**Product**
A hand-launched, petrol-engined flying wing, flown by radio as a trainer.

**Who needs it and why**
- Schools for remote pilots train on rough fields without a runway.
- They want petrol power, quick turnarounds and an airframe that survives pupils.

**Targets**
- 150 aircraft a year. Middle-priced: cost matters, but not ahead of durability.
- Stows fully assembled in a 1.6 × 0.9 × 0.45 m space.
- Take-off mass up to 3.5 kg with a full tank.
- At least 15 minutes on one tank; three such flights between charges.
- Flown by eye out to 500 m.

**Loads and duty**
- One person throws it with a forward pull of 70 N.
- The thrower's hand stays at least 250 mm from the propeller.
- Pull-ups to 10 g.
- Lands on short grass.
- Stable with the tank full or empty.

**Environment**
- Petrol spills, oily exhaust, and sun that heats surfaces to 60 °C.

**Must fit**
- The schools' stock engine: 9 cm³ two-stroke, 1.2 kW, 16,000 rpm at most, 404 g with carburettor. Four M3 lug holes on 44 × 17.5 mm, crankcase 33 mm wide, propeller shaft 1/4-28 UNF.

**Safety and service**
- A stop command or loss of radio stops the engine. An ignition fault leaves the controls working.
- Refuelling and battery access without tools.
- A control-surface servo can be changed in the field with a small screwdriver.

**Maker**
- A small model-aircraft workshop. It cannot laminate glass and resin, and this volume will not pay for steel moulds.

# The design

**How big, and where the engine goes**

The throw sets the wing area. At about 3 kg, 70 N gives 23 m/s², so a 1.5 m arm swing reaches √(2 × 23 × 1.5) = 8.3 m/s, and a few steps of run add the rest. With 0.58 m² and a lift coefficient of 0.8, 29 N of weight flies at about 10 m/s. That is within reach, so I fix 0.58 m².

A slim swept wing of that area and constant chord, at the full 1.6 m span, has a chord of 363 mm. The tank on its tray stands 58 mm tall, which would need a section over 16% thick, or a pod. A cropped delta of 1,400 mm span has a 682 mm root chord and 67 mm of depth there, only 10%. The tank then fits inside the wing, and the tip chord is 121 mm.

A pusher would spare the propeller in nose-first landings. But moving 0.43 kg of engine and propeller 680 mm aft shifts the balance by about 105 mm, and it puts the disc behind the thrower's hand. The engine goes into a notch in the nose, 63 wide and 64 deep.

I estimate the dry balance at y = 303, measured aft from the notch corners. The quarter-chord point of the 484 mm mean chord lies at 319. The tank is centred at 252, so 185 g of petrol moves the balance forward by 185 × 51 / 2,930 = 3 mm. Fuel makes the aircraft slightly more stable.

Fins at the tips would sit on a section under 13 mm deep, with no room for a 12 mm servo. I use one central fin with a rudder. Two 6 × 1 mm carbon tubes root it in the wing. At 40 m/s a side load of 980 Pa × 0.047 m² × 0.8 = 37 N, acting 107 mm up, puts about 115 MPa into them.

**A skin the shop can make**

Laminating is out. Formed ASA is cheap to tool, but a 0.5 mm skin over ribs 60 mm apart buckles at 3.6 × 2,200 × (0.5/60)² = 0.55 MPa. Ribs every 30 mm, about twenty a side, would mean hours of fitting and still let it buckle at 2.2 MPa. So I vacuum-form two skins and pour rigid polyurethane foam of 32 kg/m³ between them in a closed jig. The jig also sets the twist. Thickened epoxy closes the leading edges, tips and fixed trailing edges.

Out to 300 mm from the centre, bending goes into a plywood main spar with 3 × 2 mm carbon caps; beyond that the foam-backed skins carry it. At 10 g a panel carries 46% of 288 N at 255 mm from the root, or 34 N·m. The caps are about 48 mm apart there, so each takes 700 N, or 118 MPa. The skin follows their strain: 118 / 120,000 × 2,200 = 2 MPa. A 40 K rise adds about 7 MPa if the skin is fully held. I estimate that the foam-backed skin wrinkles at 18 MPa.

Between the panels is an open bay of laser-cut plywood: two 3 mm ribs, cross walls, trays and a 6 mm firewall, tabbed so that they locate each other. The bay's ribs, walls and trays need varnish against petrol, which isn't in the model yet.

**Holding a shaking single**

At 16,000 rpm the engine shakes at 267 Hz, so the mount must nod above that. Two milled 6061 beams, 10 mm wide, are 10.5 deep under the lugs and 23.5 to 30 deep behind them. Each foot is clamped by two M4 screws through aluminium spacers in the firewall, because plywood creeps under a screw's clamp. Behind it a beech block carries the load along its grain into the bay rib. I estimate the first mode at just over 310 Hz, with the give of the wood included.

**Petrol, sparks and radio in one bay**

The order from the nose is ignition, tank, radio. The two walls that part them rise to foam seals under the hatch. The feed hose crosses the ignition bay inside a nylon conduit that falls aft, so a leak runs back to the tank bay's drains. Filler valve and vent sit on an aluminium plate in the belly, so refuelling needs no open hatch.

One battery for everything would be lighter, but an ignition fault could then take the controls with it. I use two separate 6.4 V, 1.1 Ah LiFePO4 packs with no common ground. The stop channel reaches the ignition board through an opto-coupler. With all four servos stalled the flight pack gives 4 × 1.3 + 0.1 = 5.3 A, against its 11 A rating.

**Moving the surfaces**

At the propeller's pitch speed, 0.152 m × 267 /s = 40 m/s, an elevon of 443 × 31 mm at full throw needs about 980 Pa × 0.0137 m² × 0.031 m × 0.3 = 0.125 N·m. The rudder needs 0.13. A 12 mm metal-gear servo stalls at 0.38 N·m. At the worst end of travel its linkage still gives 0.23 at the elevon and 0.26 at the rudder. Half of that is the continuous figure, so full throw at top speed is for moments only. On its 19 mm arm the servo pushes with 20 N, and a 2 mm stainless rod, 126 mm between pins, buckles at about 94 N.

The surfaces are sawn from cedar, which needs no mould, and hang on bought pinned nylon hinges. Each surface servo is screwed to blocks on its own aluminium cover. Four screws free it, the clevises spring off by hand, and spare lead behind the main spar lets its plug come out of the well.

**Throwing and landing**

A printed nylon keel under the balance point is both handle and skid. Printing suits a hollow shape with finger recesses and a switch pocket at 150 a year. The same holds for the fin foot, the servo wells, the horns and the latches.

**Putting it together**

1. Glue the bay frame, add the ducts, slot in the spars, then fit servo wells and filler plate.
2. Bond the frame into the lower skin, lay the leads and seam epoxy, and close the jig. Pour each core through a hole in its bay rib and plug the hole.
3. Glue on the keel. Build the fin, pour its core and bond it in.
4. Hang the surfaces and screw in their servos, then fit board, ignition, tank, throttle servo and radio through the hatch opening.
5. Bolt on beams and engine. Turn the shaft up against compression and clamp the propeller with its blades level, then add batteries and hatch.

**Check against the brief**

- Stowage: met, against 1,600 × 900 × 450 mm. 1,400 wide, 748 from propeller nut to trailing edge, and about 393 high with a blade straight down.
- Mass: met on paper. My first estimate was 2.4 kg dry. The pieces now add up to nearer 2.75 kg, which is 2.93 kg with 250 ml of petrol, against 3.5.
- Endurance: to be tested. At 700 g/kWh, 185 g of petrol gives 0.26 kWh, or 15 minutes at 1.06 kW, which is 88% of full power.
- Three flights a charge: met on paper. 1.1 Ah at an estimated 1 A is 66 minutes, against 45; the ignition draws 0.6 A.
- 500 m: radio range and legibility by eye to be tested. Two aerials lie square to each other, and the wing is white above and red below to show its attitude.
- 70 N throw: to be tested. The keel's glue sees only 0.03 MPa, but the thin belly strip at its tail is the doubtful spot. The first aircraft gets pulled there, and a thicker strip goes in if it lifts.
- Hand clearance: met. The grip starts 320 mm behind the disc, against 250.
- 10 g: to be tested. The skin sees 2 + 7 = 9 MPa against an estimated 18, but the spar's end, where the skins take over, is still to be worked out. Then a wing is to be loaded with sandbags.
- Belly landing: to be tested. The keel reaches 58 mm below the shaft and a blade 133, so a blade that stops pointing down will strike and can break. Instead of adding an undercarriage, I clamp the propeller where the engine's compression stops its blades level. With the keel flat on the ground, a tip touches only if it stops more than asin(58 / 133) = 26° off level. The pilot must stop the engine before touchdown, which gives up a second approach; the schools have yet to be asked whether that suits pupils. Stopping level and stopping in time must both go well in trial landings before release, which will show how often a blade still strikes. If any does, the keel must reach deeper than the blade's 133 mm.
- Stability, and flutter of the unbalanced surfaces: to be tested in flight.
- Stock engine: met. The beams' M3 holes lie on 44 × 17.5 mm, the 34 mm between the beams takes the 33 mm crankcase, and the propeller nut is 1/4-28 UNF.
- Engine mount: to be tapped and run up, since 310 Hz against 267 is a thin margin.
- Sun, petrol and oily exhaust: to be tested on painted samples. Petrol attacks bare ASA, so a fuel-proof paint must be chosen first.
- Separate supplies: met. Engine stop: to be tested on the ground, by command and by loss of signal, once the cut-off board has its firmware, which is still to be written.
- Access without tools: met. Two knobs turn 45° by hand.
- Servo change: met, with a small cross-head driver.
- Cost: not costed. Whether the jig can turn out 150 a year isn't shown either; its hours per wing must be worked out.

design.py (build123d, millimetres) builds the pieces and their assembly, and ends with product, the parts list, where each made piece names the folder of its shop programs. Its other words: bodies: what moves as one, the first standing still; joins: how the copies of a body hold; joints: a tree, each at 0 in the pose drawn; stops: copies that meet at the end of a range; loops: pins that close a linkage; cables: drawn only; order: each copy with the way it comes from, and how far; show: about six seconds of the product at work; stands: false if it is held, hung or bolted down; yearly: how many are made in a year; spec: the ratings, loads, sizes and flows of such a product; drives: what moves each axis; balances: it walks, flies, swims or balances. Part 1 of 4:

FILE: design.py
"""Flying wing UAV: a petrol-engined cropped delta with two elevons and a rudder."""

import math
from functools import cache
from typing import NamedTuple

from build123d import *


# Airframe sizes: x toward the left tip, y aft from the corners of the nose notch, z up from the seam of the skins.
HEIGHT = 58  # seam above the keel's sole
SKIN = 0.5
SEAM = 0.075  # half the bond line between two skins
GLUE = 0.1
BEAD, TAIL_BEAD = 5.5, 8  # how far the epoxy in a seam laps onto both skins
PLY, THICK_PLY = 3, 6
SLOT_PLAY = 0.1
SIDES = (1, -1)

# Wing
HALF_SPAN, CHORD, TIP_CHORD = 700, 682, 121
BAY = 31.5  # half width of the nose notch and of the bay
CENTRE = BAY + PLY
NOTCH = 64
WEDGE = 42  # the section ends in a straight wedge
TAIL_HALF, TAIL_SLOPE = 0.7, 0.09
STATIONS = [k / 10 * (0.02 + 0.98 * k / 10) for k in range(11)]  # shares of the chord ahead of the wedge
ROOT_UPPER = (12, 22, 29.5, 33.5, 35.5, 34.5, 30, 23, 13.8)
TIP_UPPER = (1.9, 3.5, 4.8, 5.7, 6.3, 6.6, 6.5, 6.1, 5.4)
ROOT_LOWER = (6.8, 13.8, 21, 27, 31, 32.5, 31, 25.5, 15.5)
TIP_LOWER = (1.8, 3.3, 4.4, 5.2, 5.7, 6, 6, 5.8, 5.3)
TIP_ROUND = ((1, 1, 0, 0), (0.5, 0.87, 0.1, 0.3), (0.17, 0.6, 0.3, 0.65), (0, 0.25, 0.6, 0.95))  # from the tip, height, nose set-back, wall
ROUTED_CORNER = 1

# Fin: x up along the rudder hinge from the rudder's foot, y aft, z toward the right
FIN_AT, FIN_LEAN = (0, 608.5, 27.5), 5.5
FIN_ROOT, FIN_TIP = -19, 224
FIN_NOSE, FIN_WEDGE, FIN_TAIL = (-206, -88), (-7, -8), (55, 36)
FIN_ROOT_HALF = (3.2, 6, 8.3, 10.1, 11.3, 11.8, 11.5, 10.4, 8.6)
FIN_TIP_HALF = (1.6, 2.9, 4, 4.8, 5.3, 5.6, 5.7, 5.6, 5.3)
FIN_FILLET, FIN_SPIGOT = 2.5, 6
FIN_RIB_AT, RUDDER_LEAD, LEAD_HOLE = 100, -62, 11
FIN_POSTS, POST_D, POST_BORE, POST_PLAY = (-110, -17), 6, 4, 0.15
POST_FEET, POST_TOP = (-46, -33), 108
FIN_BLOCKS, FIN_BLOCK_WIDTH, FIN_TENON = ((480, 510), (575, 603)), 12, 6

# Frame
MAIN_SPAR, MAIN_SPAR_END, CAP = 389, 300, 2
REAR_SPAR, REAR_SPAR_END = 572, 130
RIB_RIM = 7
BATTERY_STOP, FUEL_WALL, FRONT_BULKHEAD, REAR_BULKHEAD, FIN_FORMER = 106.5, 167.5, 192, 309, FIN_BLOCKS[0][0] - PLY  # front faces
BATTERY_STOP_TOP, LEAD_NOTCH = 16, (2.2, 4.2)
BULKHEAD_TAB, FIREWALL_TAB, LIMBER = (-13, -3), (-3, 7), 5
IGNITION_AT, TANK_AT, FLIGHT_BATTERY_AT = (BATTERY_STOP + PLY + FUEL_WALL) / 2, 252, 341
BATTERY_TRAY = (BATTERY_STOP + PLY, FUEL_WALL, -25, IGNITION_AT)  # from y, to y, underside, middle of its tabs and strap
TANK_TRAY = (200, 304, -29.5, TANK_AT)
RADIO_TRAY = (REAR_BULKHEAD + PLY, MAIN_SPAR - 1, -17, FLIGHT_BATTERY_AT)
TRAY_TAB, STRAP_SLOT = 30, 2.4
SHELF_EDGE, SHELF_TOP, SHELF_TAB = -10.5, -9, (-25, -15)
SWITCH_SHELF, SWITCH_SHELF_TAB, RADIO_SWITCH = (-5, 370.5), (13, 25), (13.5, 376, 11)
DUCT_D, DUCT_BORE, WING_DUCT, WING_DUCT_Z, FIN_DUCT, FIN_DUCT_Z = 12, 11.4, (28, 320), -4.5, (FIN_ROOT, 32), 2
WELL_WALL, WELL_PLAY = 0.8, 1
POUR_AT, POUR_D, CORE_VENTS, CORE_VENT_D = (323, 2), 14, ((100, 0), (440, 0)), 3

# Belly
SKID, SKID_SPAN = 0.5, (72, 640)
KEEL_SOLE, KEEL_RAMPS, KEEL_DEPTH, KEEL_HALF, KEEL_WALL, KEEL_LAND = (198, 390), (20, 40), 58, 16, 1.5, 3.5
GRIP, GRIP_AT, GRIP_DEPTH, KEEL_MIDDLE = (56, 16), 303, 6, -43.5
IGNITION_SWITCH, SWITCH_RECESS, SWITCH_BOSS = 222, (38, 12, 7.5), 7
DRAINS, DRAIN_D = [(side * 27, y) for side in SIDES for y in (162, 250, 317)], 4
FILLER_PLATE_AT, FILLER_PLATE_WIDTH, FILLER_PLATE = 181, 20, 1.5
FILLER_AT, FILLER_THREAD, FILLER_WINDOW = -24, 8, 15
VENT_AT, VENT_THREAD, VENT_WINDOW = 22.5, 6, 12
BARB_TOP, THREAD_LENGTH, THREAD_FLAT, PANEL_NUT = 11, 6, 0.5, 3
SWITCH_LEAD, SWITCH_LEAD_HOLE = (-2.6, 158), 9

# Hatch
HATCH, HATCH_HALF, HATCH_FRONT, HATCH_ARCH, HATCH_REAR, HATCH_GAP = 1, 34, 87, 3, 384, 0.5
LEDGE, RAIL = 8, 12
LATCHES = (141, 350)
KNOB_LENGTH, KNOB_WIDTH, KNOB_WING, KNOB_POST, KNOB_HEIGHT = 17, 7.2, 2.4, 4.6, 5
SPIGOT_D, SPIGOT_FLATS, KEY_HEIGHT, LATCH_PAD = 5, 3.8, 2, 30
RING_CORD, RING_GAP = 2.5, 2  # the latch's friction ring
BAR_LENGTH, BAR_WIDTH, BAR_MIDDLE, BAR, BAR_RAMP, LATCH_TURN = 68, 8, 26, 3, 1, 45
PEG_D, STOP_RADIUS, DETENT_RADIUS, DETENT_CORD, DETENT_SQUEEZE = 3, 9, 16, 1.5, 0.3
PAD_TOP = HATCH + 0.15  # under the hatch's surface
BAR_TOP = PAD_TOP + PLY + RING_GAP
STIFFENER, STIFFENER_SPAN, STIFFENER_AT, KEY_ROOM = 6, (98, 379), BAY - PLY - 0.5, 50
SEALED_WALLS, BOW, HATCH_SEAL, HATCH_SEAL_SQUEEZE = (FUEL_WALL, REAR_BULKHEAD), 6, 3, 0.9
BOW_UNDERSIDE = HATCH + GLUE / 2 + STIFFENER

# Control surfaces
HINGE_LINE, HINGE_GAP = 651, 0.4
ELEVON_MIDDLE, ELEVON_LENGTH, ELEVON_END_GAP = 352, 443, 1
ELEVON_ROOT, ELEVON_TIP = (ELEVON_MIDDLE + way * (ELEVON_LENGTH / 2 + ELEVON_END_GAP) for way in (-1, 1))
END_RIB_TAIL = CHORD - TAIL_BEAD
NOSE_LAND, NOSE_BEVEL = 0.6, 30
RUDDER_GAP = 0.8
ELEVON_HINGES, RUDDER_HINGES = (-195, -65, 65, 195), (25, 112, 199)
HINGE_SHANK, HINGE_HOLE, HINGE_REACH, KNUCKLE, HINGE_SINK = 2.4, 2.5, 10, 3.4, 4.4
HINGE_DEPTH = 10.5
ELEVON_THROW, RUDDER_THROW = 20, 25
LEFT_UP, RIGHT_UP = 8, 12
HORN_AT, HORN_PIN, HORN_BLADE, HORN_BASE, HORN_SCREWS = 15, (-6, 11.7), 2, 1.7, 3.7
HORN_FOOT, HORN_HALF, HORN_ROOT, BACKPLATE = (-9, 7), 6, (3.2, 6.5), 1.7
RUDDER_HORN = (76, 12)
BUSH_D = 2.5
ELEVON_LINK, RUDDER_LINK = 126, 67  # pin to pin
ROD_D, ROD_THREAD, CLEVIS_SEAT, CLEVIS_HEIGHT, PIN_D = 2, 10, 9, 4.4, 1.5
NYLON_CHEEK, STEEL_CHEEK, CLEVIS_GAP, KEEPER, KEEPER_GRIP = 1.3, 0.4, HORN_BLADE + 0.3, (5.5, 8.5), 0.3
NYLON_FORK, STEEL_FORK, CLEVIS_YOKE = 10, 12, 1.5  # the cheeks' free length from the pin, and what joins them
NYLON_BARREL, STEEL_BARREL = (4.2, 5), (3.5, 8)  # diameter, and length from the cheeks' root
TAG_WIDTH, ELEVON_TAG, RUDDER_TAG = 11, 10, 20

# Servos of the control surfaces, and their covers
WING_COVER, WING_COVER_SCREWS, WING_COVER_AT = (41, 48), (29, 40), 539.5 - HINGE_LINE
FIN_COVER, FIN_COVER_SCREWS, FIN_COVER_AT = (44, 44), (36, 36), -55.5
COVER, COVER_CORNER, COVER_GAP, FRAME_LAP = 0.8, 3, 0.4, 6
ARM_SLOT, ARM_OFFSET, ARM_RADIUS = (4, 29), 13, 19
SERVO_LENGTH, SERVO_WIDTH, SERVO_TOP, SERVO_BOTTOM, SERVO_SHAFT = 22.8, 12, -6, -30, 5.5
SERVO_LUG, SERVO_LUG_AT, SERVO_HOLES, SERVO_DEPTH = 2, -11, 29, 6.3
SERVO_BLOCK, SERVO_OUTLET = (8, 11.5), -23
PLUG_LENGTH, PLUG_SUNK, SOCKET_LENGTH = 14, 7, 18
PILOT, SCREW_HOLE = 1.4, 2.2

# Engine
CYLINDER_AT, CASE_D, CASE_FRONT, CASE_REAR, NOSE_FRONT = 5, 33, -9, 22, -27
BARREL_D, FIN_BLOCK, FINS_FROM, FIN_PITCH, COOLING_FINS, HEAD_TOP = 28, (36, 35), 37, 2.5, 7, 65
LUG, LUG_HOLES, LUG_RIM = 4, ((-5, 12.5), 22), 4
PLUG_SEAT, CAP_D, CAP_TOP, LEAD_AT, SLEEVE = 58, 12, 86, 81.5, (14, 41)
SLEEVE_END, FERRULE = 6.2, (7, 4)
PLUG_THREAD, PLUG_REACH = 6.35, 5.6  # 1/4-32
PLUG_HEX, PLUG_TOP, INSULATOR_D, CAP_PLAY = (8, 5), 20, 5.5, 0.1
COLLAR_D, COLLAR_WAIST, COLLAR_TOP, COLLAR_LEAD_IN = 7.9, 7.3, 9.5, (0.6, 2)
CAP_SPRING_AT, CAP_WIRE, CAP_SPRING_GAP, CAP_SPRING_GRIP = 6.5, 0.6, 1.5, 0.2
PORT_FACE, PORT_Z, PORT_SIZE, PORT_SCREWS, DEFLECTOR_FLANGE, DEFLECTOR_TOP = -16, 30, (12, 5), 21, 2.5, 48
CARB_Z, CARB, THROTTLE_AT, THROTTLE_LEVER, THROTTLE_THROW, NEEDLES = 8, (26, 46), 30, 10, 37.5, (30, 37)
DRIVE_FACE, PROP_HUB, PROP_HUB_D, PROP_D, PROP_PITCH, PROP_ANGLE = -39, 12, 21, 267, 152, 0  # blades level, where compression stops them
PROP_SHAFT, PROP_THREAD = 6.35, 25.4 / 28  # 1/4-28 UNF
BLADE = ((4, 18, 6, 0), (18, 20, 5.2, 0.3), (34, 22, 4.2, 1), (54, 23, 3.4, 2), (78, 22, 2.7, 2.8), (102, 18, 2.1, 2.4), (120, 12, 1.5, 1), (130, 7.5, 1, -0.2), (PROP_D / 2, 3, 0.5, -0.7))  # radius, chord, thickness, lead
WASHER_D, WASHER, WASHER_RIM, WASHER_TOP_D, WASHER_BORE = 22, 5, 2, 13, 6.5
BEAM_WIDTH, BEAM_FRONT, BEAM_DEPTH, FOOT, FOOT_SPAN, FOOT_SCREWS, FOOT_HOLE = 10, -15, 10.5, 8, (-20, 29), (-14.5, 21), 4.3
BEAM_TOP, BEAM_CORNER = ((19, 0), (24, 3.5), (36, 3.5), (NOTCH - FOOT, 10)), 2.2  # it stays under the throttle's lever and link
BEAM_STEP, BEAM_CHAMFER, HEAD_WAY = 22, (10, 4), 7.5
ROD_WAY_AT, ROD_WAY, ROD_WAY_DEPTH, GUIDE_WAY_DEPTH = 12, 8, 1.5, 7
CORNER_BLOCK, CORNER_BLOCK_SPAN, FOOT_SPACER, NUT_FLANGE, NUT_BARREL = (17, 24), (-21.5, 27.5), 8, 15, 5.4

# In the bay
GUIDE_D, GUIDE_BORE, GUIDE_ENDS = 6, 5, ((-28.1, NOTCH, 12.1), (-25.8, REAR_BULKHEAD + PLY, 7.5))
BALL_D, LINK_LENGTH, LINK_SEAT, LEVER_FACE = 4.8, 16, 9, -22.3
ROD_CRANK, ROD_BEND = (-2.9, 22, -4.6), 4  # from the front ball to the bend that takes the rod past the beam's foot
THROTTLE_SERVO_AT, THROTTLE_ARM, SERVO_SLIDE, SERVO_LEAD_NOTCH = (-13, 338), 13, 9, (5, 6.5)
FOAM, STRAP, STRAP_WIDTH, END_PAD = 2, 1.5, 16, 10
BATTERY, IGNITION, STACK_AT = (30, 54, 17), (30, 57.6, 19), 13.5
TANK, TANK_CORNER, TANK_OFFSET, TANK_WALL, NECK_D, NECK = (49, 112, 53), 8, 3, 0.8, 22, 8
TUBE_CIRCLE, TUBE_D, TUBE_BORE, ELBOW_SHANK, ELBOW, ELBOW_LEG = 5.5, 3, 2.2, 32, 4, 8
TUBES = ((150, -101, 182.5), (270, 0, 173.5), (60, 180, 178))  # feed, filler, vent: angle in the stopper, the way that its leg points, y of its leg
VENT_SHANK, VENT_BEND, VENT_RISE, VENT_LEG = 19, 8, 60, 17.5
PICKUP_CLEAR, PICKUP_DROOP = 8, 9  # off the tank's rear wall when its hose hangs straight in a climb, and so much more when it lies on the floor
HOSE_D, HOSE_BEND, PLUG_LEAD, HOSE_LANE = 4, 12.2, 4.5, -6.8
CONDUIT_ENDS, CONDUIT_HOLE = ((HOSE_LANE, NOTCH - 0.5, -4.5), (HOSE_LANE, FUEL_WALL + PLY, -18.9)), 6.5
SEAL, SEAL_AT, SEAL_SQUEEZE, NIPPLE_AT, PLUG_LEAD_AT = (26, 16, 4), -4, 0.6, (HOSE_LANE, -4), (10.7, -4)
RECEIVER, RECEIVER_AT, AERIAL_D, AERIAL_LENGTH = (24, 30, 9), (-18, 367.5), 3, 26
BIGHT_AT, BIGHT_REACH = 417, 34  # the slack of the servos' extension leads, behind the main spar
SWITCH, SWITCH_FLANGE, SWITCH_HOLES, SLIDER, SWITCH_TRAVEL = (20, 8, 11), 1.5, 28, (5, 4, 5), 5
BOARD, BOARD_AT, BOARD_HOLES, SPACER = (20, 55, 1.6), (-20.5, IGNITION_AT), ((3, -24), (3, 24)), 3
XH, PH, HEADER_OFFSET = (2.5, 4.9, 5.75, 7, 9.8), (2, 3.9, 4.5, 6, 8), -0.5  # JST: pitch, length over the pins, depth, height, mated height
XT30, XT30_NOSE, XT30_GRIP, XT30_PITCH, XT30_HOLE = (10.2, 5.2, 10.7), 5.5, 8.2, 5, 1.8
BOARD_PLUGS = {"battery": (2.5, -17), "ignition": (4, -6.5), "switch": (4.5, 0), "signal": (2.5, 18)}

# Fitting on the right tip
FITTING_AT, FITTING_LENGTH, FITTING_D = (-689, 574, 6), 32, 7

MIN_Z = (Align.CENTER, Align.CENTER, Align.MIN)
MAX_Z = (Align.CENTER, Align.CENTER, Align.MAX)
CUT = Mode.SUBTRACT


# ---------------------------------------------------------------- aerofoils


class Panel(NamedTuple):
    """A straight-tapered surface. Each pair is (root, tip)."""

    span: tuple
    nose: tuple
    wedge: tuple
    tail: tuple
    upper: tuple
    lower: tuple
    tip_round: float
    both_ways: bool

    def at(self, pair, x):
        share = ((max(abs(x), self.span[0]) if self.both_ways else x) - self.span[0]) / (self.span[1] - self.span[0])
        return pair[0] + (pair[1] - pair[0]) * share


WING = Panel((CENTRE, HALF_SPAN), (0, CHORD - TIP_CHORD), (CHORD - WEDGE,) * 2, (CHORD,) * 2, (ROOT_UPPER, TIP_UPPER), (ROOT_LOWER, TIP_LOWER), 8, True)
FIN = Panel((FIN_ROOT, FIN_TIP), FIN_NOSE, FIN_WEDGE, FIN_TAIL, (FIN_ROOT_HALF, FIN_TIP_HALF), (FIN_ROOT_HALF, FIN_TIP_HALF), 5, False)


def wedge_half(ahead):
    """Half thickness so far ahead of a trailing edge."""
    return TAIL_HALF + TAIL_SLOPE * ahead


def ordinates(panel, x, side, set_back=0):
    nose, wedge = panel.at(panel.nose, x) + set_back, panel.at(panel.wedge, x)
    heights = [SEAM, *(panel.at(pair, x) for pair in zip(*(panel.upper if side > 0 else panel.lower))), wedge_half(panel.at(panel.tail, x) - wedge)]
    return [(nose + share * (wedge - nose), z) for share, z in zip(STATIONS, heights)]


def section(panel, x, side, wall=0, full=1, set_back=0):
    """(y, height) of one surface from the nose to the wedge; with wall, of the skin's inside."""
    here, beside = ordinates(panel, x, side, set_back), ordinates(panel, x - 1, side, set_back)
    back = wall * math.hypot(1, beside[0][0] - here[0][0])
    points = [(here[0][0] + back, SEAM)]
    for k, (y, z) in enumerate(here[1:-1], 1):
        slope = (here[k + 1][1] - here[k - 1][1]) / (here[k + 1][0] - here[k - 1][0])
        lean = beside[k][1] - z - slope * (beside[k][0] - y)
        shift = back * (1 - STATIONS[k])
        points.append((y + shift, SEAM + (z - SEAM + slope * shift - wall * math.hypot(1, slope * full, lean * full)) * full))
    return points + [(here[-1][0], SEAM + (here[-1][1] - SEAM - wall) * full)]


def curve(x, points, side):
    return Edge.make_spline([Vector(x, y, side * z) for y, z in points], parameters=list(range(len(points))))


@cache
def surface_line(panel, x, side, wall):
    return curve(x, section(panel, x, side, wall), 1).geom_adaptor()


def height(panel, x, y, side=1, wall=0):
    """How far the surface (with wall: the skin's inside) lies from the seam plane."""
    x = max(abs(x), CENTRE) if panel.both_ways else x
    if y >= panel.at(panel.wedge, x):
        return wedge_half(panel.at(panel.tail, x) - y) - wall
    line, low, high = surface_line(panel, x, side, wall), 0, len(STATIONS) - 1
    for _ in range(24):
        middle = (low + high) / 2
        low, high = (middle, high) if line.Value(middle).Y() < y else (low, middle)
    return line.Value(low).Z()


def room(xs, ys, side, panel=WING):
    """The height that a square-edged piece may have between these stations, less its bond line."""
    return min(height(panel, x, y, side, SKIN) for x in xs for y in ys) - GLUE


@cache
def half_body(panel, side, wall=0, skirt=0):
    """One half of a panel as a solid. With wall and skirt: the room inside its skin, run out past the seam."""
    root, tip = panel.span
    rows = [(root, root, 1, 0)] if panel.both_ways else [(root - skirt, root - skirt, 1, 0)]
    rows += [(tip - d * panel.tip_round, tip - d * panel.tip_round - share * wall, full, back * panel.tip_round) for d, full, back, share in TIP_ROUND]
    if panel.both_ways:
        rows = [(x, -place, full, back) for x, place, full, back in reversed(rows)] + rows
    wires = []
    for x, place, full, back in rows:
        points = section(panel, x, side, wall, full, back)
        tail = panel.at(panel.tail, x) + skirt
        tail_z = points[-1][1] - TAIL_SLOPE * full * (tail - points[-1][0])
        floor = [(tail + skirt / 4, -skirt), (points[0][0] - skirt / 4, -skirt)] if skirt else [(tail, SEAM)]
        corners = [Vector(place, y, side * z) for y, z in (points[-1], (tail, tail_z), *floor, points[0])]
        wires.append(Wire([curve(place, points, side), *(Edge.make_line(a, b) for a, b in zip(corners, corners[1:]))]))
    return Solid.make_loft(wires, ruled=True)


def spread(a, b, count):
    return [a + (b - a) * k / (count - 1) for k in range(count)]


def band(places, top, bottom):
    """The face between two smooth edges, given as functions of the place."""
    upper, lower = [(p, top(p)) for p in places], [(p, bottom(p)) for p in places]
    with BuildSketch() as outline:
        with BuildLine():
            Spline(*upper)
            Line(upper[-1], lower[-1])
            Spline(*lower)
            Line(lower[0], upper[0])
        make_face()
    return outline.sketch


def box(x0, x1, y0, y1, radius=0):
    """A rectangle between these sizes."""
    with BuildSketch() as outline:
        with Locations(((x0 + x1) / 2, (y0 + y1) / 2)):
            if radius:
                RectangleRounded(abs(x1 - x0), abs(y1 - y0), radius)
            else:
                Rectangle(abs(x1 - x0), abs(y1 - y0))
    return outline.sketch


def window(a, b, top, bottom, rim=RIB_RIM):
    """A lightening hole from a to b that leaves a rim along both edges."""
    corners = [(a, bottom(a) + rim), (b, bottom(b) + rim), (b, top(b) - rim), (a, top(a) - rim)]
    with BuildSketch() as outline:
        Polygon(*corners, align=None)
        fillet(outline.vertices(), min(5, 0.4 * (corners[2][1] - corners[1][1]), 0.4 * (corners[3][1] - corners[0][1])))
    return outline.sketch


def slot_for(a, thickness, z0, z1):
    return box(a - SLOT_PLAY, a + thickness + SLOT_PLAY, z0, z1)


# ---------------------------------------------------------------- places

AIRFRAME = Pos(0, 0, HEIGHT)
LEAN = math.radians(FIN_LEAN)
FIN_PLACE = Plane(FIN_AT, x_dir=(0, math.sin(LEAN), math.cos(LEAN)), z_dir=(-1, 0, 0)).location


def lengthwise(x):
    """For a rib: its outline in y and z, its thickness from x toward the left."""
    return Plane.YZ.offset(x).location


def crosswise(y):
    """For a spar or bulkhead: its outline in x and z, its thickness from y forward."""
    return Plane.XZ.offset(-y).location


def outboard(x, thickness, side):
    return lengthwise(x if side > 0 else -x - thickness)


def on_centre(y):
    """Tangent to the upper surface on the centre line."""
    slope = (height(WING, 0, y + 5) - height(WING, 0, y - 5)) / 10
    return Pos(0, y, height(WING, 0, y)) * Rot(math.degrees(math.atan(slope)), 0, 0)


def on_belly(x, y):
    """Tangent to the belly strip's outside, z up."""
    slope = (height(WING, 0, y - 5, -1) - height(WING, 0, y + 5, -1)) / 10
    return Pos(x, y, -height(WING, 0, y, -1) - GLUE - SKID) * Rot(math.degrees(math.atan(slope)), 0, 0)


def aimed(start, end):
    """At start, y toward end and x level."""
    run = Vector(end) - Vector(start)
    return Plane(start, x_dir=run.cross(Vector(0, 0, 1)), z_dir=run).location * Rot(90, 0, 0)


def side_on(place):
    """A place on the centre section, in a rib's outline."""
    return Pos(place.position.Y, place.position.Z) * Rot(0, 0, place.orientation.X)


def turned_over(hand, thickness):
    """A flat piece lies one way up on the left and the other on the right."""
    return Location() if hand > 0 else Pos(0, 0, thickness) * Rot(0, 180, 0)


def point(place, *at):
    return (place * Pos(*at)).position


def way(place, *along):
    return point(place, *along) - place.position


class Control(NamedTuple):
    """A control surface with its servo and linkage. In every place x lies along the hinge, y aft and z toward the horn, but away from it in the backplate's."""

    name: str
    hand: int  # the way along x that the servo's shaft points
    hinge: Location
    surface: Location
    horn: Location
    backplate: Location
    seat: Location  # top of the servo frame, middle of the cover
    servo: Location
    arm: Location
    rod: Location  # at the arm's pin, y toward the horn's
    link: float
    screws: tuple
    up: float
    throw: float


def control(name, hand, hinge, inside, cover_at, cover, screws, chord, horn_at, link, up, throw):
    middle, (dx, dy) = -hand * ARM_OFFSET, (size / 2 + FRAME_LAP for size in cover)
    across = (inside(middle + dx, cover_at) - inside(middle - dx, cover_at)) / (2 * dx)
    along = (inside(middle, cover_at + dy) - inside(middle, cover_at - dy)) / (2 * dy)
    level = min(inside(middle + i * dx, cover_at + j * dy) - i * dx * across - j * dy * along for i in (-1, 0, 1) for j in (-1, 0, 1)) - GLUE / 2
    seat = Plane((middle, cover_at, level), x_dir=(1, 0, across), z_dir=(-across, -along, 1)).location
    servo = Pos(middle, cover_at, level - 4 * abs(across)) * Rot(math.degrees(math.atan(along)), 0, 0) * Pos(-middle, -SERVO_SHAFT, -SERVO_DEPTH)
    surface, half = Rot(up, 0, 0), wedge_half(chord - horn_at)
    horn = surface * Pos(0, horn_at, half)
    span = point(horn, 0, *HORN_PIN) - servo.position
    swing = math.atan2(span.Z, span.Y) + math.acos((ARM_RADIUS**2 + span.length**2 - link**2) / (2 * ARM_RADIUS * span.length))
    arm = Pos(servo.position) * Rot(math.degrees(swing) - 90, 0, 0)
    pin = point(arm, 0, 0, ARM_RADIUS)
    reach = point(horn, 0, *HORN_PIN) - pin
    rod = Pos(pin) * Rot(math.degrees(math.atan2(reach.Z, reach.Y)), 0, 0)
    backplate = surface * Pos(0, horn_at, -half) * Rot(0, 180, 0)
    return Control(name, hand, hinge, *(hinge * p for p in (surface, horn, backplate, seat, servo, arm, rod)), link, screws, up, throw)


def elevon_control(name, side, up):
    def inside(x, y):
        return height(WING, side * ELEVON_MIDDLE + x, HINGE_LINE + y, 1, SKIN)

    return control(name, side, Pos(side * ELEVON_MIDDLE, HINGE_LINE, 0), inside, WING_COVER_AT, WING_COVER, WING_COVER_SCREWS, CHORD - HINGE_LINE, HORN_AT, ELEVON_LINK, up, ELEVON_THROW)


LEFT, RIGHT = elevon_control("left elevon", 1, LEFT_UP), elevon_control("right elevon", -1, RIGHT_UP)
RUDDER = control("rudder", -1, FIN_PLACE * Pos(RUDDER_HORN[0], 0, 0) * Rot(0, 180, 0), lambda x, y: height(FIN, RUDDER_HORN[0] - x, y, 1, SKIN),
                 FIN_COVER_AT, FIN_COVER, FIN_COVER_SCREWS, FIN.at(FIN.tail, RUDDER_HORN[0]), RUDDER_HORN[1], RUDDER_LINK, 0, RUDDER_THROW)
ELEVONS, CONTROLS = (LEFT, RIGHT), (LEFT, RIGHT, RUDDER)
HINGES = [(c, x) for c in ELEVONS for x in ELEVON_HINGES] + [(RUDDER, RUDDER_HORN[0] - x) for x in RUDDER_HINGES]


def corners_of(size):
    return [(i * size[0] / 2, j * size[1] / 2) for i in SIDES for j in SIDES]


def servo_place(c):
    return c.servo * turned_over(c.hand, 0)


def arm_place(c):
    return c.arm * (Location() if c.hand > 0 else Rot(0, 0, 180))


def lug_place(c, end, x):
    """On a servo lug's hole, z along the shaft."""
    return c.servo * Plane((c.hand * x, SERVO_SHAFT + end * SERVO_HOLES / 2, 0), x_dir=(0, end, 0), z_dir=(c.hand, 0, 0)).location


def block_place(c, end):
    upright = Plane((0, 0, 0), x_dir=(0, end, 0), z_dir=(end, 0, 0)).location
    return c.servo * Pos(c.hand * (SERVO_LUG_AT - THICK_PLY / 2), SERVO_SHAFT + end * SERVO_HOLES / 2, 0) * upright * Pos(0, 0, -THICK_PLY / 2)


def post_place(y, foot):
    return FIN_PLACE * Pos(foot, y, 0) * Rot(0, 90, 0)


def duct_mouth(c):
    """Where a lead's duct opens into its servo well, y toward the servo."""
    if c is RUDDER:
        return FIN_PLACE * Pos(FIN_DUCT[1], RUDDER_LEAD, FIN_DUCT_Z) * Rot(0, 0, -90) * Rot(0, 90, 0)
    return Pos(c.hand * WING_DUCT[1], HINGE_LINE + WING_COVER_AT, WING_DUCT_Z) * Rot(0, 0, -90 * c.hand) * Rot(0, 90, 0)


def axis_at(ends, y):
    """(x, z) of the axis of a tube that runs along the bay."""
    front, rear = map(Vector, ends)
    at = front + (rear - front) * (y - front.Y) / (rear.Y - front.Y)
    return at.X, at.Z


LEAD_GROMMET_AT = round(point(FIN_PLACE, FIN_ROOT - 4, RUDDER_LEAD, 0).Y)
LEDGES = (HATCH_FRONT + 1, MAIN_SPAR - LEDGE / 2 - 0.2)
RADIO_TOP = RADIO_TRAY[2] + PLY
IGNITION_PLACE = Pos(STACK_AT, IGNITION_AT, BATTERY_TRAY[2] + PLY + FOAM)
BATTERY_PLACES = (IGNITION_PLACE * Pos(0, 0, IGNITION[2] + FOAM), Pos(STACK_AT, FLIGHT_BATTERY_AT, RADIO_TOP + FOAM))  # ignition, flight
PACK_STOP_AT = FLIGHT_BATTERY_AT + BATTERY[1] / 2 + FOAM
TANK_PLACE = Pos(TANK_OFFSET, TANK_AT, TANK_TRAY[2] + PLY + FOAM + TANK[2] / 2)
NECK_PLACE = TANK_PLACE * Pos(0, -TANK[1] / 2 - NECK, 0) * Rot(90, 0, 0)  # z forward
TANK_TUBES = [tuple(Vector(TUBE_CIRCLE, 0).rotate(Axis.Z, angle))[:2] for angle, _, _ in TUBES]
FEED_TUBE, FILLER_TUBE, VENT_TUBE = (NECK_PLACE * Pos(*at, NECK_PLACE.position.Y - y - ELBOW) * Rot(0, 0, leg) for at, (_, leg, y) in zip(TANK_TUBES, TUBES))
FILLER_PLATE_PLACE = on_belly(0, FILLER_PLATE_AT) * Pos(0, 0, SKID + GLUE + SKIN + GLUE)
FILLER_PLACE, VENT_PLACE = (FILLER_PLATE_PLACE * Pos(x, 0, FILLER_PLATE) for x in (FILLER_AT, VENT_AT))
BOW_PLACES = [on_centre(y + BOW / 2) * Pos(0, 0, -BOW_UNDERSIDE) for y in SEALED_WALLS]
RECEIVER_PLACE = Pos(*RECEIVER_AT, RADIO_TOP + FOAM)
AERIAL_SEAT = AERIAL_D / 2 + GLUE / 2
AERIALS = (Pos(AERIAL_SEAT - BAY, 425, -6) * Rot(-90, 0, 0), Pos(-8, FIN_FORMER - AERIAL_SEAT, -14.5) * Rot(0, 90, 0))  # square to each other, clear of the carbon
SOCKETS = [Pos((k - 2.5) * 3, RECEIVER[1] / 2 - 6, RECEIVER[2] - PLUG_SUNK) * Rot(90, 0, 0) for k in range(6)]
RECEIVER_INLET = Pos(2, 7 - RECEIVER[1] / 2, RECEIVER[2]) * Rot(0, 0, 90)
SENSOR_SOCKET = Pos(-6, PLUG_SUNK - IGNITION[1] / 2, 4.5) * Rot(0, 90, 0) * Rot(0, 0, 180)
BOARD_PLACE = Pos(*BOARD_AT, SHELF_TOP + SPACER)
HEADERS = {name: BOARD_PLACE * Pos(x, y + HEADER_OFFSET * (name != "battery"), BOARD[2]) for name, (x, y) in BOARD_PLUGS.items()}
POWER_PLUGS = (HEADERS["battery"] * Pos(0, 0, XT30[2]), RECEIVER_PLACE * RECEIVER_INLET)
# The ignition switch lies deep in the keel's right flank, ahead of the hand and away from the vent; the radio's lies under the hatch, where no throw can reach it
SWITCHES = {"ignition switch": Plane((SWITCH_RECESS[2] - KEEL_HALF, IGNITION_SWITCH, KEEL_MIDDLE), x_dir=(0, 1, 0), z_dir=(-1, 0, 0)).location, "radio switch": Pos(RADIO_SWITCH)}
SWITCH_PLACES = list(SWITCHES.values())
SLIDER_OFF = Pos(-SWITCH_TRAVEL / 2, 0, SWITCH_FLANGE - 2)
SERVO_UPRIGHT = (*THROTTLE_SERVO_AT, RADIO_TOP + THICK_PLY - SERVO_LUG_AT)
THROTTLE_SERVO = Plane(SERVO_UPRIGHT, x_dir=(0, 0, 1), z_dir=(1, 0, 0)).location
THROTTLE_ARM_PLACE = Plane(SERVO_UPRIGHT, x_dir=(0, 0, 1), z_dir=(-1, 0, 0)).location  # x up the shaft, z along the arm
THROTTLE_BLOCKS = [Pos(THROTTLE_SERVO_AT[0], THROTTLE_SERVO_AT[1] - SERVO_SHAFT + end * SERVO_HOLES / 2, RADIO_TOP) * Rot(0, 0, 90 * end) for end in SIDES]
FRONT_BALL = Vector(LEVER_FACE - 3, THROTTLE_AT, CARB_Z + THROTTLE_LEVER)
REAR_BALL = point(THROTTLE_ARM_PLACE, 4, 0, THROTTLE_ARM)
ROD_KNEE = FRONT_BALL + ROD_CRANK
ROD_RUNS = ((ROD_KNEE - FRONT_BALL).normalized(), (REAR_BALL - ROD_KNEE).normalized())
ROD_ANGLE = ROD_RUNS[0].get_angle(ROD_RUNS[1])
ROD_LEGS = [round((end - ROD_KNEE).length - LINK_SEAT - ROD_BEND * math.tan(math.radians(ROD_ANGLE / 2)), 1) for end in (FRONT_BALL, REAR_BALL)]
THROTTLE_ROD = Plane(FRONT_BALL + ROD_RUNS[0] * LINK_SEAT, x_dir=ROD_RUNS[1] - ROD_RUNS[0] * ROD_RUNS[0].dot(ROD_RUNS[1]), z_dir=ROD_RUNS[1].cross(ROD_RUNS[0])).location  # y aft, bent toward x
GUIDE_PLACE, CONDUIT_PLACE = (aimed(*ends) * Rot(-90, 0, 0) for ends in (GUIDE_ENDS, CONDUIT_ENDS))
DEFLECTOR_PLACE = Plane((PORT_FACE, CYLINDER_AT, PORT_Z), x_dir=(0, -1, 0), z_dir=(-1, 0, 0)).location  # y up, z away from the cylinder
PROP_PLACE = crosswise(DRIVE_FACE) * Rot(0, 0, PROP_ANGLE)  # z forward
BLOCK_REAR = NOTCH + THICK_PLY + CORNER_BLOCK[1]
FOOT_HOLES = [(side * LUG_HOLES[1], z) for side in SIDES for z in FOOT_SCREWS]
LUG_SCREWS = [(side * LUG_HOLES[1], y) for side in SIDES for y in LUG_HOLES[0]]


# ---------------------------------------------------------------- skins

SKIRT = 5
BELLY_HOLES = [*((*at, DRAIN_D) for at in DRAINS), (*SWITCH_LEAD, SWITCH_LEAD_HOLE), (FILLER_AT, FILLER_PLATE_AT, FILLER_WINDOW), (VENT_AT, FILLER_PLATE_AT, VENT_WINDOW)]
FIN_HOLES = [*((0, round(point(FIN_PLACE, FIN_ROOT - 4, y, 0).Y, 1), POST_D + 1.5) for y in FIN_POSTS), (0, LEAD_GROMMET_AT, LEAD_HOLE)]
ARCH_RADIUS = (HATCH_HALF**2 + HATCH_ARCH**2) / (2 * HATCH_ARCH)
ARCH_CENTRE = HATCH_FRONT + HATCH_ARCH - ARCH_RADIUS


def wing_cut_outs(side):
    """What is routed out of a wing skin, each as (x0, x1, y0, y1, corner radius)."""
    cuts = {"nose notch": (-BAY, BAY, -5, NOTCH, ROUTED_CORNER)}
    for c in ELEVONS:
        cuts[f"{c.name} cut-out"] = (*sorted((c.hand * ELEVON_ROOT, c.hand * ELEVON_TIP)), HINGE_LINE - HINGE_GAP, CHORD + 5, ROUTED_CORNER)
    if side > 0:
        cuts["hatch opening"] = (-HATCH_HALF - HATCH_GAP / 2, HATCH_HALF + HATCH_GAP / 2, HATCH_FRONT - HATCH_GAP / 2, HATCH_REAR + HATCH_GAP / 2, ROUTED_CORNER)
        for c in ELEVONS:
            cuts[f"{c.name} servo opening"] = cover_opening(point(c.seat, 0, 0, COVER / 2), WING_COVER)
    return cuts


def cover_opening(middle, size):
    return (middle.X - size[0] / 2 - COVER_GAP, middle.X + size[0] / 2 + COVER_GAP, middle.Y - size[1] / 2 - COVER_GAP, middle.Y + size[1] / 2 + COVER_GAP, COVER_CORNER + COVER_GAP)


def fin_cut_outs(side):
    cuts = {"rudder cut-out": (-RUDDER_GAP, FIN_TIP + 5, -HINGE_GAP, FIN_TAIL[0] + 8, ROUTED_CORNER)}
    if side < 0:
        cuts["servo opening"] = cover_opening(point(FIN_PLACE.inverse() * RUDDER.seat, 0, 0, COVER / 2), FIN_COVER)
    return cuts


def cut_outline(name, cut):
    """A cut-out as seen from above. The hatch opening's front edge is arched."""
    with BuildSketch() as outline:
        add(box(*cut))
        if name == "hatch opening":
            with Locations((0, ARCH_CENTRE)):
                Circle(ARCH_RADIUS - HATCH_GAP / 2, mode=CUT)
    return outline.sketch


def skin(panel, side, cut_outs, holes=()):
    with BuildPart() as shell:
        add(half_body(panel, side))
        add(half_body(panel, side, SKIN, SKIRT), mode=CUT)
        with BuildSketch():
            add([cut_outline(*cut) for cut in cut_outs.items()])
            for x, y, d in holes:
                with Locations((x, y)):
                    Circle(d / 2)
        extrude(amount=50, both=True, mode=CUT)
    return shell.part


def make_upper_skin():
    return skin(WING, 1, wing_cut_outs(1), FIN_HOLES)


def make_lower_skin():
    return skin(WING, -1, wing_cut_outs(-1), BELLY_HOLES)


def fin_skin(side):
    with BuildPart() as shell:
        add(skin(FIN, side, fin_cut_outs(side)))
        split(bisect_by=Plane.XZ.offset(-FIN.at(FIN.tail, 0)))  # square with the rudder's corner
    return shell.part


def make_right_fin_skin():
    return fin_skin(1)


def make_left_fin_skin():
    return fin_skin(-1)


def centre_band(y0, y1, side, inner, outer):
    """A strip that follows the centre section, between two distances outside its surface."""
    return band(spread(y0, y1, 15), lambda y: side * (height(WING, 0, y, side) + outer), lambda y: side * (height(WING, 0, y, side) + inner))


HATCH_SPAN = (HATCH_FRONT + HATCH_GAP / 2, HATCH_REAR - HATCH_GAP / 2)


def make_hatch():
    with BuildPart() as hatch:
        with BuildSketch(Plane.YZ):
            add(centre_band(*HATCH_SPAN, 1, -HATCH, 0))
        extrude(amount=HATCH_HALF - HATCH_GAP / 2, both=True)
        with Locations(*map(on_centre, LATCHES)):
            Cylinder(SPIGOT_D / 2 + 0.25, 6, mode=CUT)
        with Locations((0, ARCH_CENTRE)):
            Cylinder(ARCH_RADIUS + HATCH_GAP / 2, 100, mode=CUT)
    return hatch.part


def make_hatch_stiffener():
    """Also centres the hatch between the bay ribs"""
    with BuildPart() as strip:
        with BuildSketch():
            add(centre_band(*STIFFENER_SPAN, 1, -BOW_UNDERSIDE, -HATCH - GLUE / 2))
            with Locations(*(side_on(on_centre(y)) for y in LATCHES)):
                add(box(-KEY_ROOM / 2, KEY_ROOM / 2, -20, 0.8 - BAR_TOP, 2), mode=CUT)
        extrude(amount=PLY)
    return strip.part


def make_hatch_bow():
    """Lies between the stiffeners over each wall of the tank's bay, and gives the seal a level seat"""
    with BuildPart() as bow:
        Box(2 * STIFFENER_AT, BOW, STIFFENER, align=MIN_Z)
    return bow.part


def make_hatch_seal():
    """Closed-cell nitrile foam, which the latches draw down onto the wall"""
    with BuildPart() as seal:
        Box(2 * (STIFFENER_AT + PLY), BOW, HATCH_SEAL, align=MIN_Z)
    return seal.part


def make_belly_strip():
    """Doubles the floor of the bay from rib to rib"""
    with BuildPart() as strip:
        with BuildSketch(Plane.YZ):
            add(centre_band(*SKID_SPAN, -1, GLUE, GLUE + SKID))
        extrude(amount=CENTRE, both=True)
        for x, y, d in BELLY_HOLES:
            with Locations(on_belly(x, y)):
                Cylinder(d / 2, 6, mode=CUT)
    return strip.part


def keel_body(wall):
    """The keel's outside, or with wall its hollow, run up past the belly."""
    sole, top = wall - KEEL_DEPTH, -15
    ramps = [math.radians(angle) for angle in KEEL_RAMPS]
    feet = [y + end * wall * math.tan(ramp / 2) for y, end, ramp in zip(KEEL_SOLE, SIDES, ramps)]
    heads = [y - end * (top - sole) / math.tan(ramp) for y, end, ramp in zip(feet, SIDES, ramps)]
    with BuildPart() as body:
        with BuildSketch(Plane.YZ) as profile:
            Polygon((heads[0], top), (feet[0], sole), (feet[1], sole), (heads[1], top), align=None)
            fillet(profile.vertices().group_by(Axis.Y)[0], 30 - wall)
        extrude(amount=KEEL_HALF - wall, both=True)
        fillet([edge for edge in body.edges() if abs(edge.center().X) > 1 and edge.center().Z < top - 1], 5 - wall)
    return body.part


def make_keel():
    """Hand grip under the balance point, landing skid and carrier of the ignition switch. Its load goes into the bay's cross walls"""
    belly, recess, seat = GLUE + SKID + GLUE, SWITCH_RECESS, Plane(SWITCHES["ignition switch"])
    grips = [Plane((side * KEEL_HALF, GRIP_AT, KEEL_MIDDLE), x_dir=(0, side, 0), z_dir=(side, 0, 0)) for side in SIDES]
    with BuildPart() as hollow:
        add(keel_body(KEEL_WALL))
        with BuildSketch(Plane.YZ):
            add(centre_band(*SKID_SPAN, -1, -30, belly + KEEL_WALL))
        extrude(amount=CENTRE, both=True, mode=CUT)
        add(keel_body(KEEL_LAND))  # open at the top, inside a glue land
        with BuildSketch(*grips):
            RectangleRounded(GRIP[0] + 2 * KEEL_WALL, GRIP[1] + 2 * KEEL_WALL, 6 + KEEL_WALL)
        extrude(amount=-GRIP_DEPTH - KEEL_WALL, mode=CUT)
        with BuildSketch(seat.offset(-SWITCH_BOSS)):
            RectangleRounded(recess[0] + 2 * KEEL_WALL, recess[1] + 2 * KEEL_WALL, 2 + KEEL_WALL)
        extrude(amount=SWITCH_BOSS + recess[2], mode=CUT)
    with BuildPart() as keel:
        add(keel_body(0))
        with BuildSketch(Plane.YZ):
            add(centre_band(*SKID_SPAN, -1, -30, belly))
        extrude(amount=CENTRE, both=True, mode=CUT)
        add(hollow.part, mode=CUT)
        with BuildSketch(*grips):
            RectangleRounded(*GRIP, 6)
        extrude(amount=-GRIP_DEPTH, mode=CUT)
        with BuildSketch(seat):
            RectangleRounded(recess[0], recess[1], 2)
        extrude(amount=recess[2], mode=CUT)
        with BuildSketch(seat):
            Rectangle(SWITCH[0] + 0.6, SWITCH[1] + 0.6)
            with GridLocations(SWITCH_HOLES, 0, 2, 1):
                Circle(0.8)
        extrude(amount=-SWITCH[2], mode=CUT)
        with Locations((0, GRIP_AT, -KEEL_DEPTH)):
            Cylinder(DRAIN_D / 2, 3 * KEEL_WALL, mode=CUT)
    return keel.part


def make_tip_fitting():
    with BuildPart() as fitting:
        with BuildSketch():
            SlotOverall(FITTING_LENGTH, FITTING_D, rotation=90)
        extrude(amount=FITTING_D / 2)
        fillet(fitting.edges().group_by(Axis.Z)[-1], FITTING_D / 2 - 0.5)
        extrude(fitting.faces().sort_by(Axis.Z)[0], amount=FITTING_AT[2] - 1)
        add(Pos(-Vector(FITTING_AT) + (0, 0, GLUE)) * half_body(WING, 1), mode=CUT)
    return fitting.part


# ---------------------------------------------------------------- wing frame


def rib_edges(x):
    return (lambda y: room((x, x + PLY), (y,), 1)), (lambda y: -room((x, x + PLY), (y,), -1))


def rib_outline(x, front, rear):
    """A rib with its halving slots for the spars."""
    top, bottom = rib_edges(x)
    nose = WING.at(WING.nose, x + PLY)
    places = [nose + r * r for r in spread(math.sqrt(front - nose), math.sqrt(rear - nose), 24)]
    with BuildSketch() as outline:
        add(band(places, top, bottom))
        add([slot_for(y, PLY, -50, 0) for y in (MAIN_SPAR, REAR_SPAR)], mode=CUT)
        add(slot_for(MAIN_SPAR, PLY, min(main_spar_edge(x, 1), main_spar_edge(x + PLY, 1)) - CAP - SLOT_PLAY, 50), mode=CUT)
    return outline.sketch


def make_bay_rib():
    """The wall between the bay and the foam core, which is poured through it."""
    with BuildPart() as rib:
        with BuildSketch():
            add(rib_outline(BAY, 1.8, CHORD - 16))
            add(slot_for(NOTCH, THICK_PLY, FIREWALL_TAB[0] - SLOT_PLAY, FIREWALL_TAB[1] + SLOT_PLAY), mode=CUT)
            for y in (BATTERY_STOP, FUEL_WALL, FRONT_BULKHEAD, REAR_BULKHEAD, FIN_FORMER):
                add(slot_for(y, PLY, BULKHEAD_TAB[0] - SLOT_PLAY, BULKHEAD_TAB[1] + SLOT_PLAY), mode=CUT)
            for _, _, z, middle in (BATTERY_TRAY, TANK_TRAY, RADIO_TRAY):
                add(slot_for(middle - TRAY_TAB / 2, TRAY_TAB, z - SLOT_PLAY, z + PLY + SLOT_PLAY), mode=CUT)
            with Locations(*(side_on(on_centre(y)) for y in LATCHES)):
                add(box(-15, 15, -BAR_TOP - BAR - 0.5, -BAR_TOP + 0.1), mode=CUT)
            add(centre_band(HATCH_FRONT - HATCH_GAP, HATCH_REAR + HATCH_GAP, 1, -HATCH, 1), mode=CUT)  # the hatch's land
            with Locations((HINGE_LINE + WING_COVER_AT, WING_DUCT_Z)):
                Circle((DUCT_D + GLUE) / 2, mode=CUT)
            with Locations(side_on(FILLER_PLATE_PLACE)):
                add(slot_for(-FILLER_PLATE_WIDTH / 2, FILLER_PLATE_WIDTH, -5, FILLER_PLATE + GLUE / 2), mode=CUT)
            with Locations(POUR_AT):
                Circle(POUR_D / 2, mode=CUT)
            with Locations(*CORE_VENTS):
                Circle(CORE_VENT_D / 2, mode=CUT)
        extrude(amount=PLY)
    return rib.part


def make_pour_plug():
    with BuildPart() as plug:
        Cylinder((POUR_D - GLUE) / 2, PLY, align=MIN_Z)
    return plug.part


def wedge_inside(front, rear, line):
    """The corners of what fits between the skins' wedges, less a bond line."""
    upper = [(y, wedge_half(CHORD - y) - SKIN - line) for y in (rear, front)]
    return upper + [(y, -z) for y, z in reversed(upper)]

def make_end_rib():
    """Closes the core at each end of an elevon's cut-out."""
    with BuildPart() as rib:
        with BuildSketch():
            Polygon(*wedge_inside(CHORD - WEDGE, END_RIB_TAIL, GLUE / 2), align=None)
        extrude(amount=PLY)
    return rib.part


def main_spar_edge(x, side):
    return room((x,), (MAIN_SPAR, MAIN_SPAR + PLY), side)


def rear_spar_edge(x, side):
    return room((x,), (REAR_SPAR, REAR_SPAR + PLY), side)


def spanwise(end, top, bottom):
    """A face across the wing: level over the bay, and curved from there to each end."""
    with BuildSketch() as outline:
        add(band(spread(CENTRE, end, 16), top, bottom))
        add(box(0, CENTRE, bottom(CENTRE), top(CENTRE)))
        mirror(about=Plane.YZ)
    return outline.sketch


def spar_web(end, top, bottom):
    with BuildSketch() as outline:
        add(spanwise(end, top, bottom))
        add([slot_for(x, PLY, 0, 50) for x in (BAY, -CENTRE)], mode=CUT)
    return outline.sketch


def make_main_spar():
    top, bottom = (lambda x: main_spar_edge(x, 1) - CAP - GLUE / 2), (lambda x: -main_spar_edge(x, -1) + CAP + GLUE / 2)
    posts = spread(CENTRE + 8, MAIN_SPAR_END - 8, 6)
    with BuildPart() as web:
        with BuildSketch():
            add(spar_web(MAIN_SPAR_END, top, bottom))
            for side in SIDES:
                add([window(*sorted((side * (p + 5), side * (q - 5))), top, bottom) for p, q in zip(posts, posts[1:])], mode=CUT)
            add(box(5 - BAY, 5, -11, 13, 4), mode=CUT)  # way for the servo leads and the aerials
            add(shelf_mortise(SWITCH_SHELF_TAB, RADIO_SWITCH[2]), mode=CUT)
        extrude(amount=PLY)
    return web.part


def fin_mortise():
    return slot_for(-FIN_BLOCK_WIDTH / 2, FIN_BLOCK_WIDTH, -FIN_TENON / 2 - SLOT_PLAY, FIN_TENON / 2 + SLOT_PLAY)


def make_rear_spar():
    with BuildPart() as web:
        with BuildSketch():
            add(spar_web(REAR_SPAR_END, lambda x: rear_spar_edge(x, 1), lambda x: -rear_spar_edge(x, -1)))
            add(fin_mortise(), mode=CUT)
        extrude(amount=PLY)
    return web.part


def spar_cap(side):
    with BuildPart() as cap:
        extrude(spanwise(MAIN_SPAR_END, lambda x: side * main_spar_edge(x, side), lambda x: side * (main_spar_edge(x, side) - CAP)), amount=PLY, dir=(0, 0, 1))
    return cap.part


def make_upper_spar_cap():
    return spar_cap(1)


def make_lower_spar_cap():
    return spar_cap(-1)


def hinge_holes(places, way_in, depth):
    """Countersunk holes for the hinge shanks, on one side of the hinge line."""
    with Locations(*(Plane((x, way_in * HINGE_GAP, 0), z_dir=(0, -way_in, 0)) for x in places)):
        Cylinder(HINGE_HOLE / 2, depth, align=MAX_Z, mode=CUT)
        Cone(HINGE_HOLE / 2, HINGE_SINK / 2, (HINGE_SINK - HINGE_HOLE) / 2, align=MAX_Z, mode=CUT)


def hinge_spar_section():
    front, rear = CHORD - WEDGE - HINGE_LINE, -HINGE_GAP
    upper = [(y, wedge_half(CHORD - HINGE_LINE - y) - SKIN - GLUE) for y in (rear, front)]
    return upper + [(y, -z) for y, z in reversed(upper)]


def make_hinge_spar():
    with BuildPart() as strip:
        with BuildSketch(Plane.YZ):
            Polygon(*hinge_spar_section(), align=None)
        extrude(amount=(ELEVON_TIP - ELEVON_ROOT) / 2, both=True)
        hinge_holes(ELEVON_HINGES, -1, WEDGE)
    return strip.part


def former(y, thickness, tab, top=None):
    """The outline of a wall across the bay, with a tab into each bay rib. It stands on the lower skin."""
    ys = (y, y + thickness)
    with BuildSketch() as outline:
        add(box(-BAY, BAY, -room((0,), ys, -1), top or room((0,), ys, 1)))
        add(box(-CENTRE, CENTRE, *tab))
    return outline.sketch


def edge_notch(x, z, width):
    """A round-ended notch from the side of a former, which the bay rib closes."""
    with BuildSketch() as outline:
        with Locations((x, z)):
            Circle(width / 2)
        add(box(x, math.copysign(CENTRE, x), z - width / 2, z + width / 2))
    return outline.sketch


def guide_way(y, thickness):
    """A close hole in the walls of the tank's bay; ahead of them the throttle guide lies too near the rib for one."""
    at, d = axis_at(GUIDE_ENDS, y + thickness / 2), GUIDE_D + 2 * GLUE
    return edge_notch(*at, d) if y < FUEL_WALL else Pos(at) * Circle(d / 2, mode=Mode.PRIVATE)


def wall_top(y):
    """A wall this high squeezes the hatch's seal."""
    return height(WING, 0, y + PLY / 2) - BOW_UNDERSIDE - HATCH_SEAL + HATCH_SEAL_SQUEEZE


def signal_height(y):
    return axis_at([(0, wall, wall_top(wall) - HATCH_SEAL_SQUEEZE - LEAD_NOTCH[1] / 2) for wall in SEALED_WALLS], y)[1]


def bay_wall(y, top=None, limbers=False):
    floor = -room((0,), (y, y + PLY), -1)
    with BuildSketch() as outline:
        add(former(y, PLY, BULKHEAD_TAB, top or wall_top(y)))
        add([guide_way(y, PLY), box(-CENTRE, LEAD_NOTCH[0] - BAY, signal_height(y) - LEAD_NOTCH[1] / 2, 50)], mode=CUT)
        if y <= FUEL_WALL:
            add(shelf_mortise(SHELF_TAB, SHELF_TOP), mode=CUT)
            with Locations(axis_at(CONDUIT_ENDS, y + PLY / 2)):
                Circle(CONDUIT_HOLE / 2, mode=CUT)
        if limbers:
            with Locations(*((side * BAY, floor) for side in SIDES)):
                Circle(LIMBER, mode=CUT)  # lets spills run on to a drain
    return outline.sketch


def shelf_mortise(tab, top):
    return slot_for(tab[0], tab[1] - tab[0], top - THICK_PLY - SLOT_PLAY, top + SLOT_PLAY)


def seal_outline(grow):
    with BuildSketch() as outline:
        with Locations((0, SEAL_AT)):
            RectangleRounded(SEAL[0] + 2 * grow, SEAL[1] + 2 * grow, 4 + grow)
    return outline.sketch


def make_firewall():
    with BuildPart() as wall:
        with BuildSketch():
            add(former(NOTCH, THICK_PLY, FIREWALL_TAB))
            with Locations(*FOOT_HOLES):
                Circle((FOOT_SPACER + GLUE) / 2, mode=CUT)
            add([guide_way(NOTCH, THICK_PLY), seal_outline(0)], mode=CUT)  # the opening passes the plug cap
        extrude(amount=THICK_PLY)
    return wall.part


def make_foot_spacer():
    """Takes a foot screw's clamp through the firewall, whose plywood is soft across its plies, onto the corner block's end grain."""
    return tube(FOOT_SPACER, FOOT_HOLE, THICK_PLY)


def make_corner_block():
    """Backs the firewall behind a beam's foot, and is bolted to it. Its grain runs aft, and its side carries the engine into the bay rib."""
    with BuildPart() as corner:
        with BuildSketch():
            add(box(BAY - CORNER_BLOCK[0], BAY, *CORNER_BLOCK_SPAN))
            add(box(BAY - GUIDE_WAY_DEPTH, BAY, ROD_WAY_AT - ROD_WAY / 2, ROD_WAY_AT + ROD_WAY / 2), mode=CUT)
            with Locations(*((LUG_HOLES[1], z) for z in FOOT_SCREWS)):
                Circle((NUT_BARREL + GLUE) / 2, mode=CUT)
        extrude(amount=CORNER_BLOCK[1])
    return corner.part


def make_firewall_seal():
    """Squeezed into the firewall's opening round the hose's conduit, the plug lead and the sensor's lead."""
    with BuildPart() as seal:
        with BuildSketch():
            add(seal_outline(SEAL_SQUEEZE))
            add(edge_notch(*PLUG_LEAD_AT, PLUG_LEAD), mode=CUT)
            add(box(-2, 2, -20, SEAL_AT - SEAL[1] / 2 + 1.5), mode=CUT)
            with Locations(axis_at(CONDUIT_ENDS, NOTCH + SEAL[2] / 2)):
                Circle(GUIDE_D / 2, mode=CUT)
        extrude(amount=SEAL[2])
    return seal.part


def make_battery_stop():
    """Front stop of the ignition module and its battery; the module's leads drop into its notch."""
    with BuildPart() as wall:
        with BuildSketch():
            add(bay_wall(BATTERY_STOP, BATTERY_STOP_TOP, limbers=True))
            add(box(STACK_AT - 11, STACK_AT + 9, IGNITION_PLACE.position.Z + 1, 50, 3), mode=CUT)
        extrude(amount=PLY)
    return wall.part


def make_fuel_wall():
    """Parts the petrol from the ignition, from the floor to the hatch's seal, and is the rear stop of module and battery."""
    with BuildPart() as wall:
        with BuildSketch():
            add(bay_wall(FUEL_WALL))
        extrude(amount=PLY)
    return wall.part


def make_hose_conduit():
    """Carries the feed hose through the ignition bay. It is glued tight into both walls, and falls aft, so that a leak runs back to the tank bay's drains."""
    return tube(GUIDE_D, GUIDE_BORE, round(math.dist(*CONDUIT_ENDS)))


def flatted_outline(d, play):
    """A belly fitting's thread, with the flat that keeps it from turning."""
    with BuildSketch() as outline:
        Circle(d / 2 + play)
        add(box(-d, d, d / 2 - THREAD_FLAT + play, d), mode=CUT)
    return outline.sketch


def make_filler_plate():
    """Both petrol fittings are nutted to this plate alone. Its ends lie under the bay ribs, which take the nozzle's push."""
    with BuildPart() as plate:
        with BuildSketch():
            Rectangle(2 * CENTRE, FILLER_PLATE_WIDTH)
            for x, d in ((FILLER_AT, FILLER_THREAD), (VENT_AT, VENT_THREAD)):
                with Locations((x, 0)):
                    add(flatted_outline(d, SLOT_PLAY), mode=CUT)
        extrude(amount=FILLER_PLATE)
    return plate.part


def make_front_bulkhead():
    cradle = NECK_D / 2 + 0.3
    with BuildPart() as wall:
        with BuildSketch():
            add(bay_wall(FRONT_BULKHEAD, limbers=True))
            add(box(TANK_OFFSET - cradle, TANK_OFFSET + cradle, NECK_PLACE.position.Z - cradle, 60, NECK_D / 2), mode=CUT)
        extrude(amount=PLY)
    return wall.part


def make_rear_bulkhead():
    """Parts the petrol from the radio, from the floor to the hatch's seal."""
    with BuildPart() as wall:
        with BuildSketch():
            add(bay_wall(REAR_BULKHEAD))
        extrude(amount=PLY)
    return wall.part


def make_fin_former():
    with BuildPart() as wall:
        with BuildSketch():
            add(former(FIN_FORMER, PLY, BULKHEAD_TAB))
            add([fin_mortise(), *(box(side * 11, side * (BAY - 5), -12, 11, 4) for side in SIDES)], mode=CUT)
        extrude(amount=PLY)
    return wall.part


def tray_place(tray):
    return Pos(0, 0, tray[2])


def tray_outline(tray, load_at, load_width):
    """A tray with its tabs and the two slots for a strap round its load."""
    front, rear, _, middle = tray
    with BuildSketch() as outline:
        add([box(-BAY, BAY, front, rear), box(-CENTRE, CENTRE, middle - TRAY_TAB / 2, middle + TRAY_TAB / 2)])
        for side in SIDES:
            edge = load_at + side * load_width / 2
            add(box(edge, edge + side * STRAP_SLOT, middle - STRAP_WIDTH / 2 - 1, middle + STRAP_WIDTH / 2 + 1), mode=CUT)
    return outline.sketch


def make_battery_tray():
    with BuildPart() as plate:
        with BuildSketch():
            add(tray_outline(BATTERY_TRAY, STACK_AT, BATTERY[0]))
            add([box(-26, -5, BATTERY_TRAY[0] + 4, IGNITION_AT - 13, 4), box(-26, 1, IGNITION_AT + 13, BATTERY_TRAY[1] - 4, 4)], mode=CUT)
        extrude(amount=PLY)
    return plate.part


def make_tank_tray():
    with BuildPart() as plate:
        with BuildSketch():
            add(tray_outline(TANK_TRAY, TANK_OFFSET, TANK[0]))
            with Locations(*((TANK_OFFSET, TANK_AT + side * 30) for side in SIDES)):
                RectangleRounded(30, 32, 5, mode=CUT)
        extrude(amount=PLY)
    return plate.part


PACK_STOP_TENON = (STACK_AT - 7, STACK_AT + 7)
BOARD_SCREWS = [(BOARD_AT[0] + x, BOARD_AT[1] + y) for x, y in BOARD_HOLES]
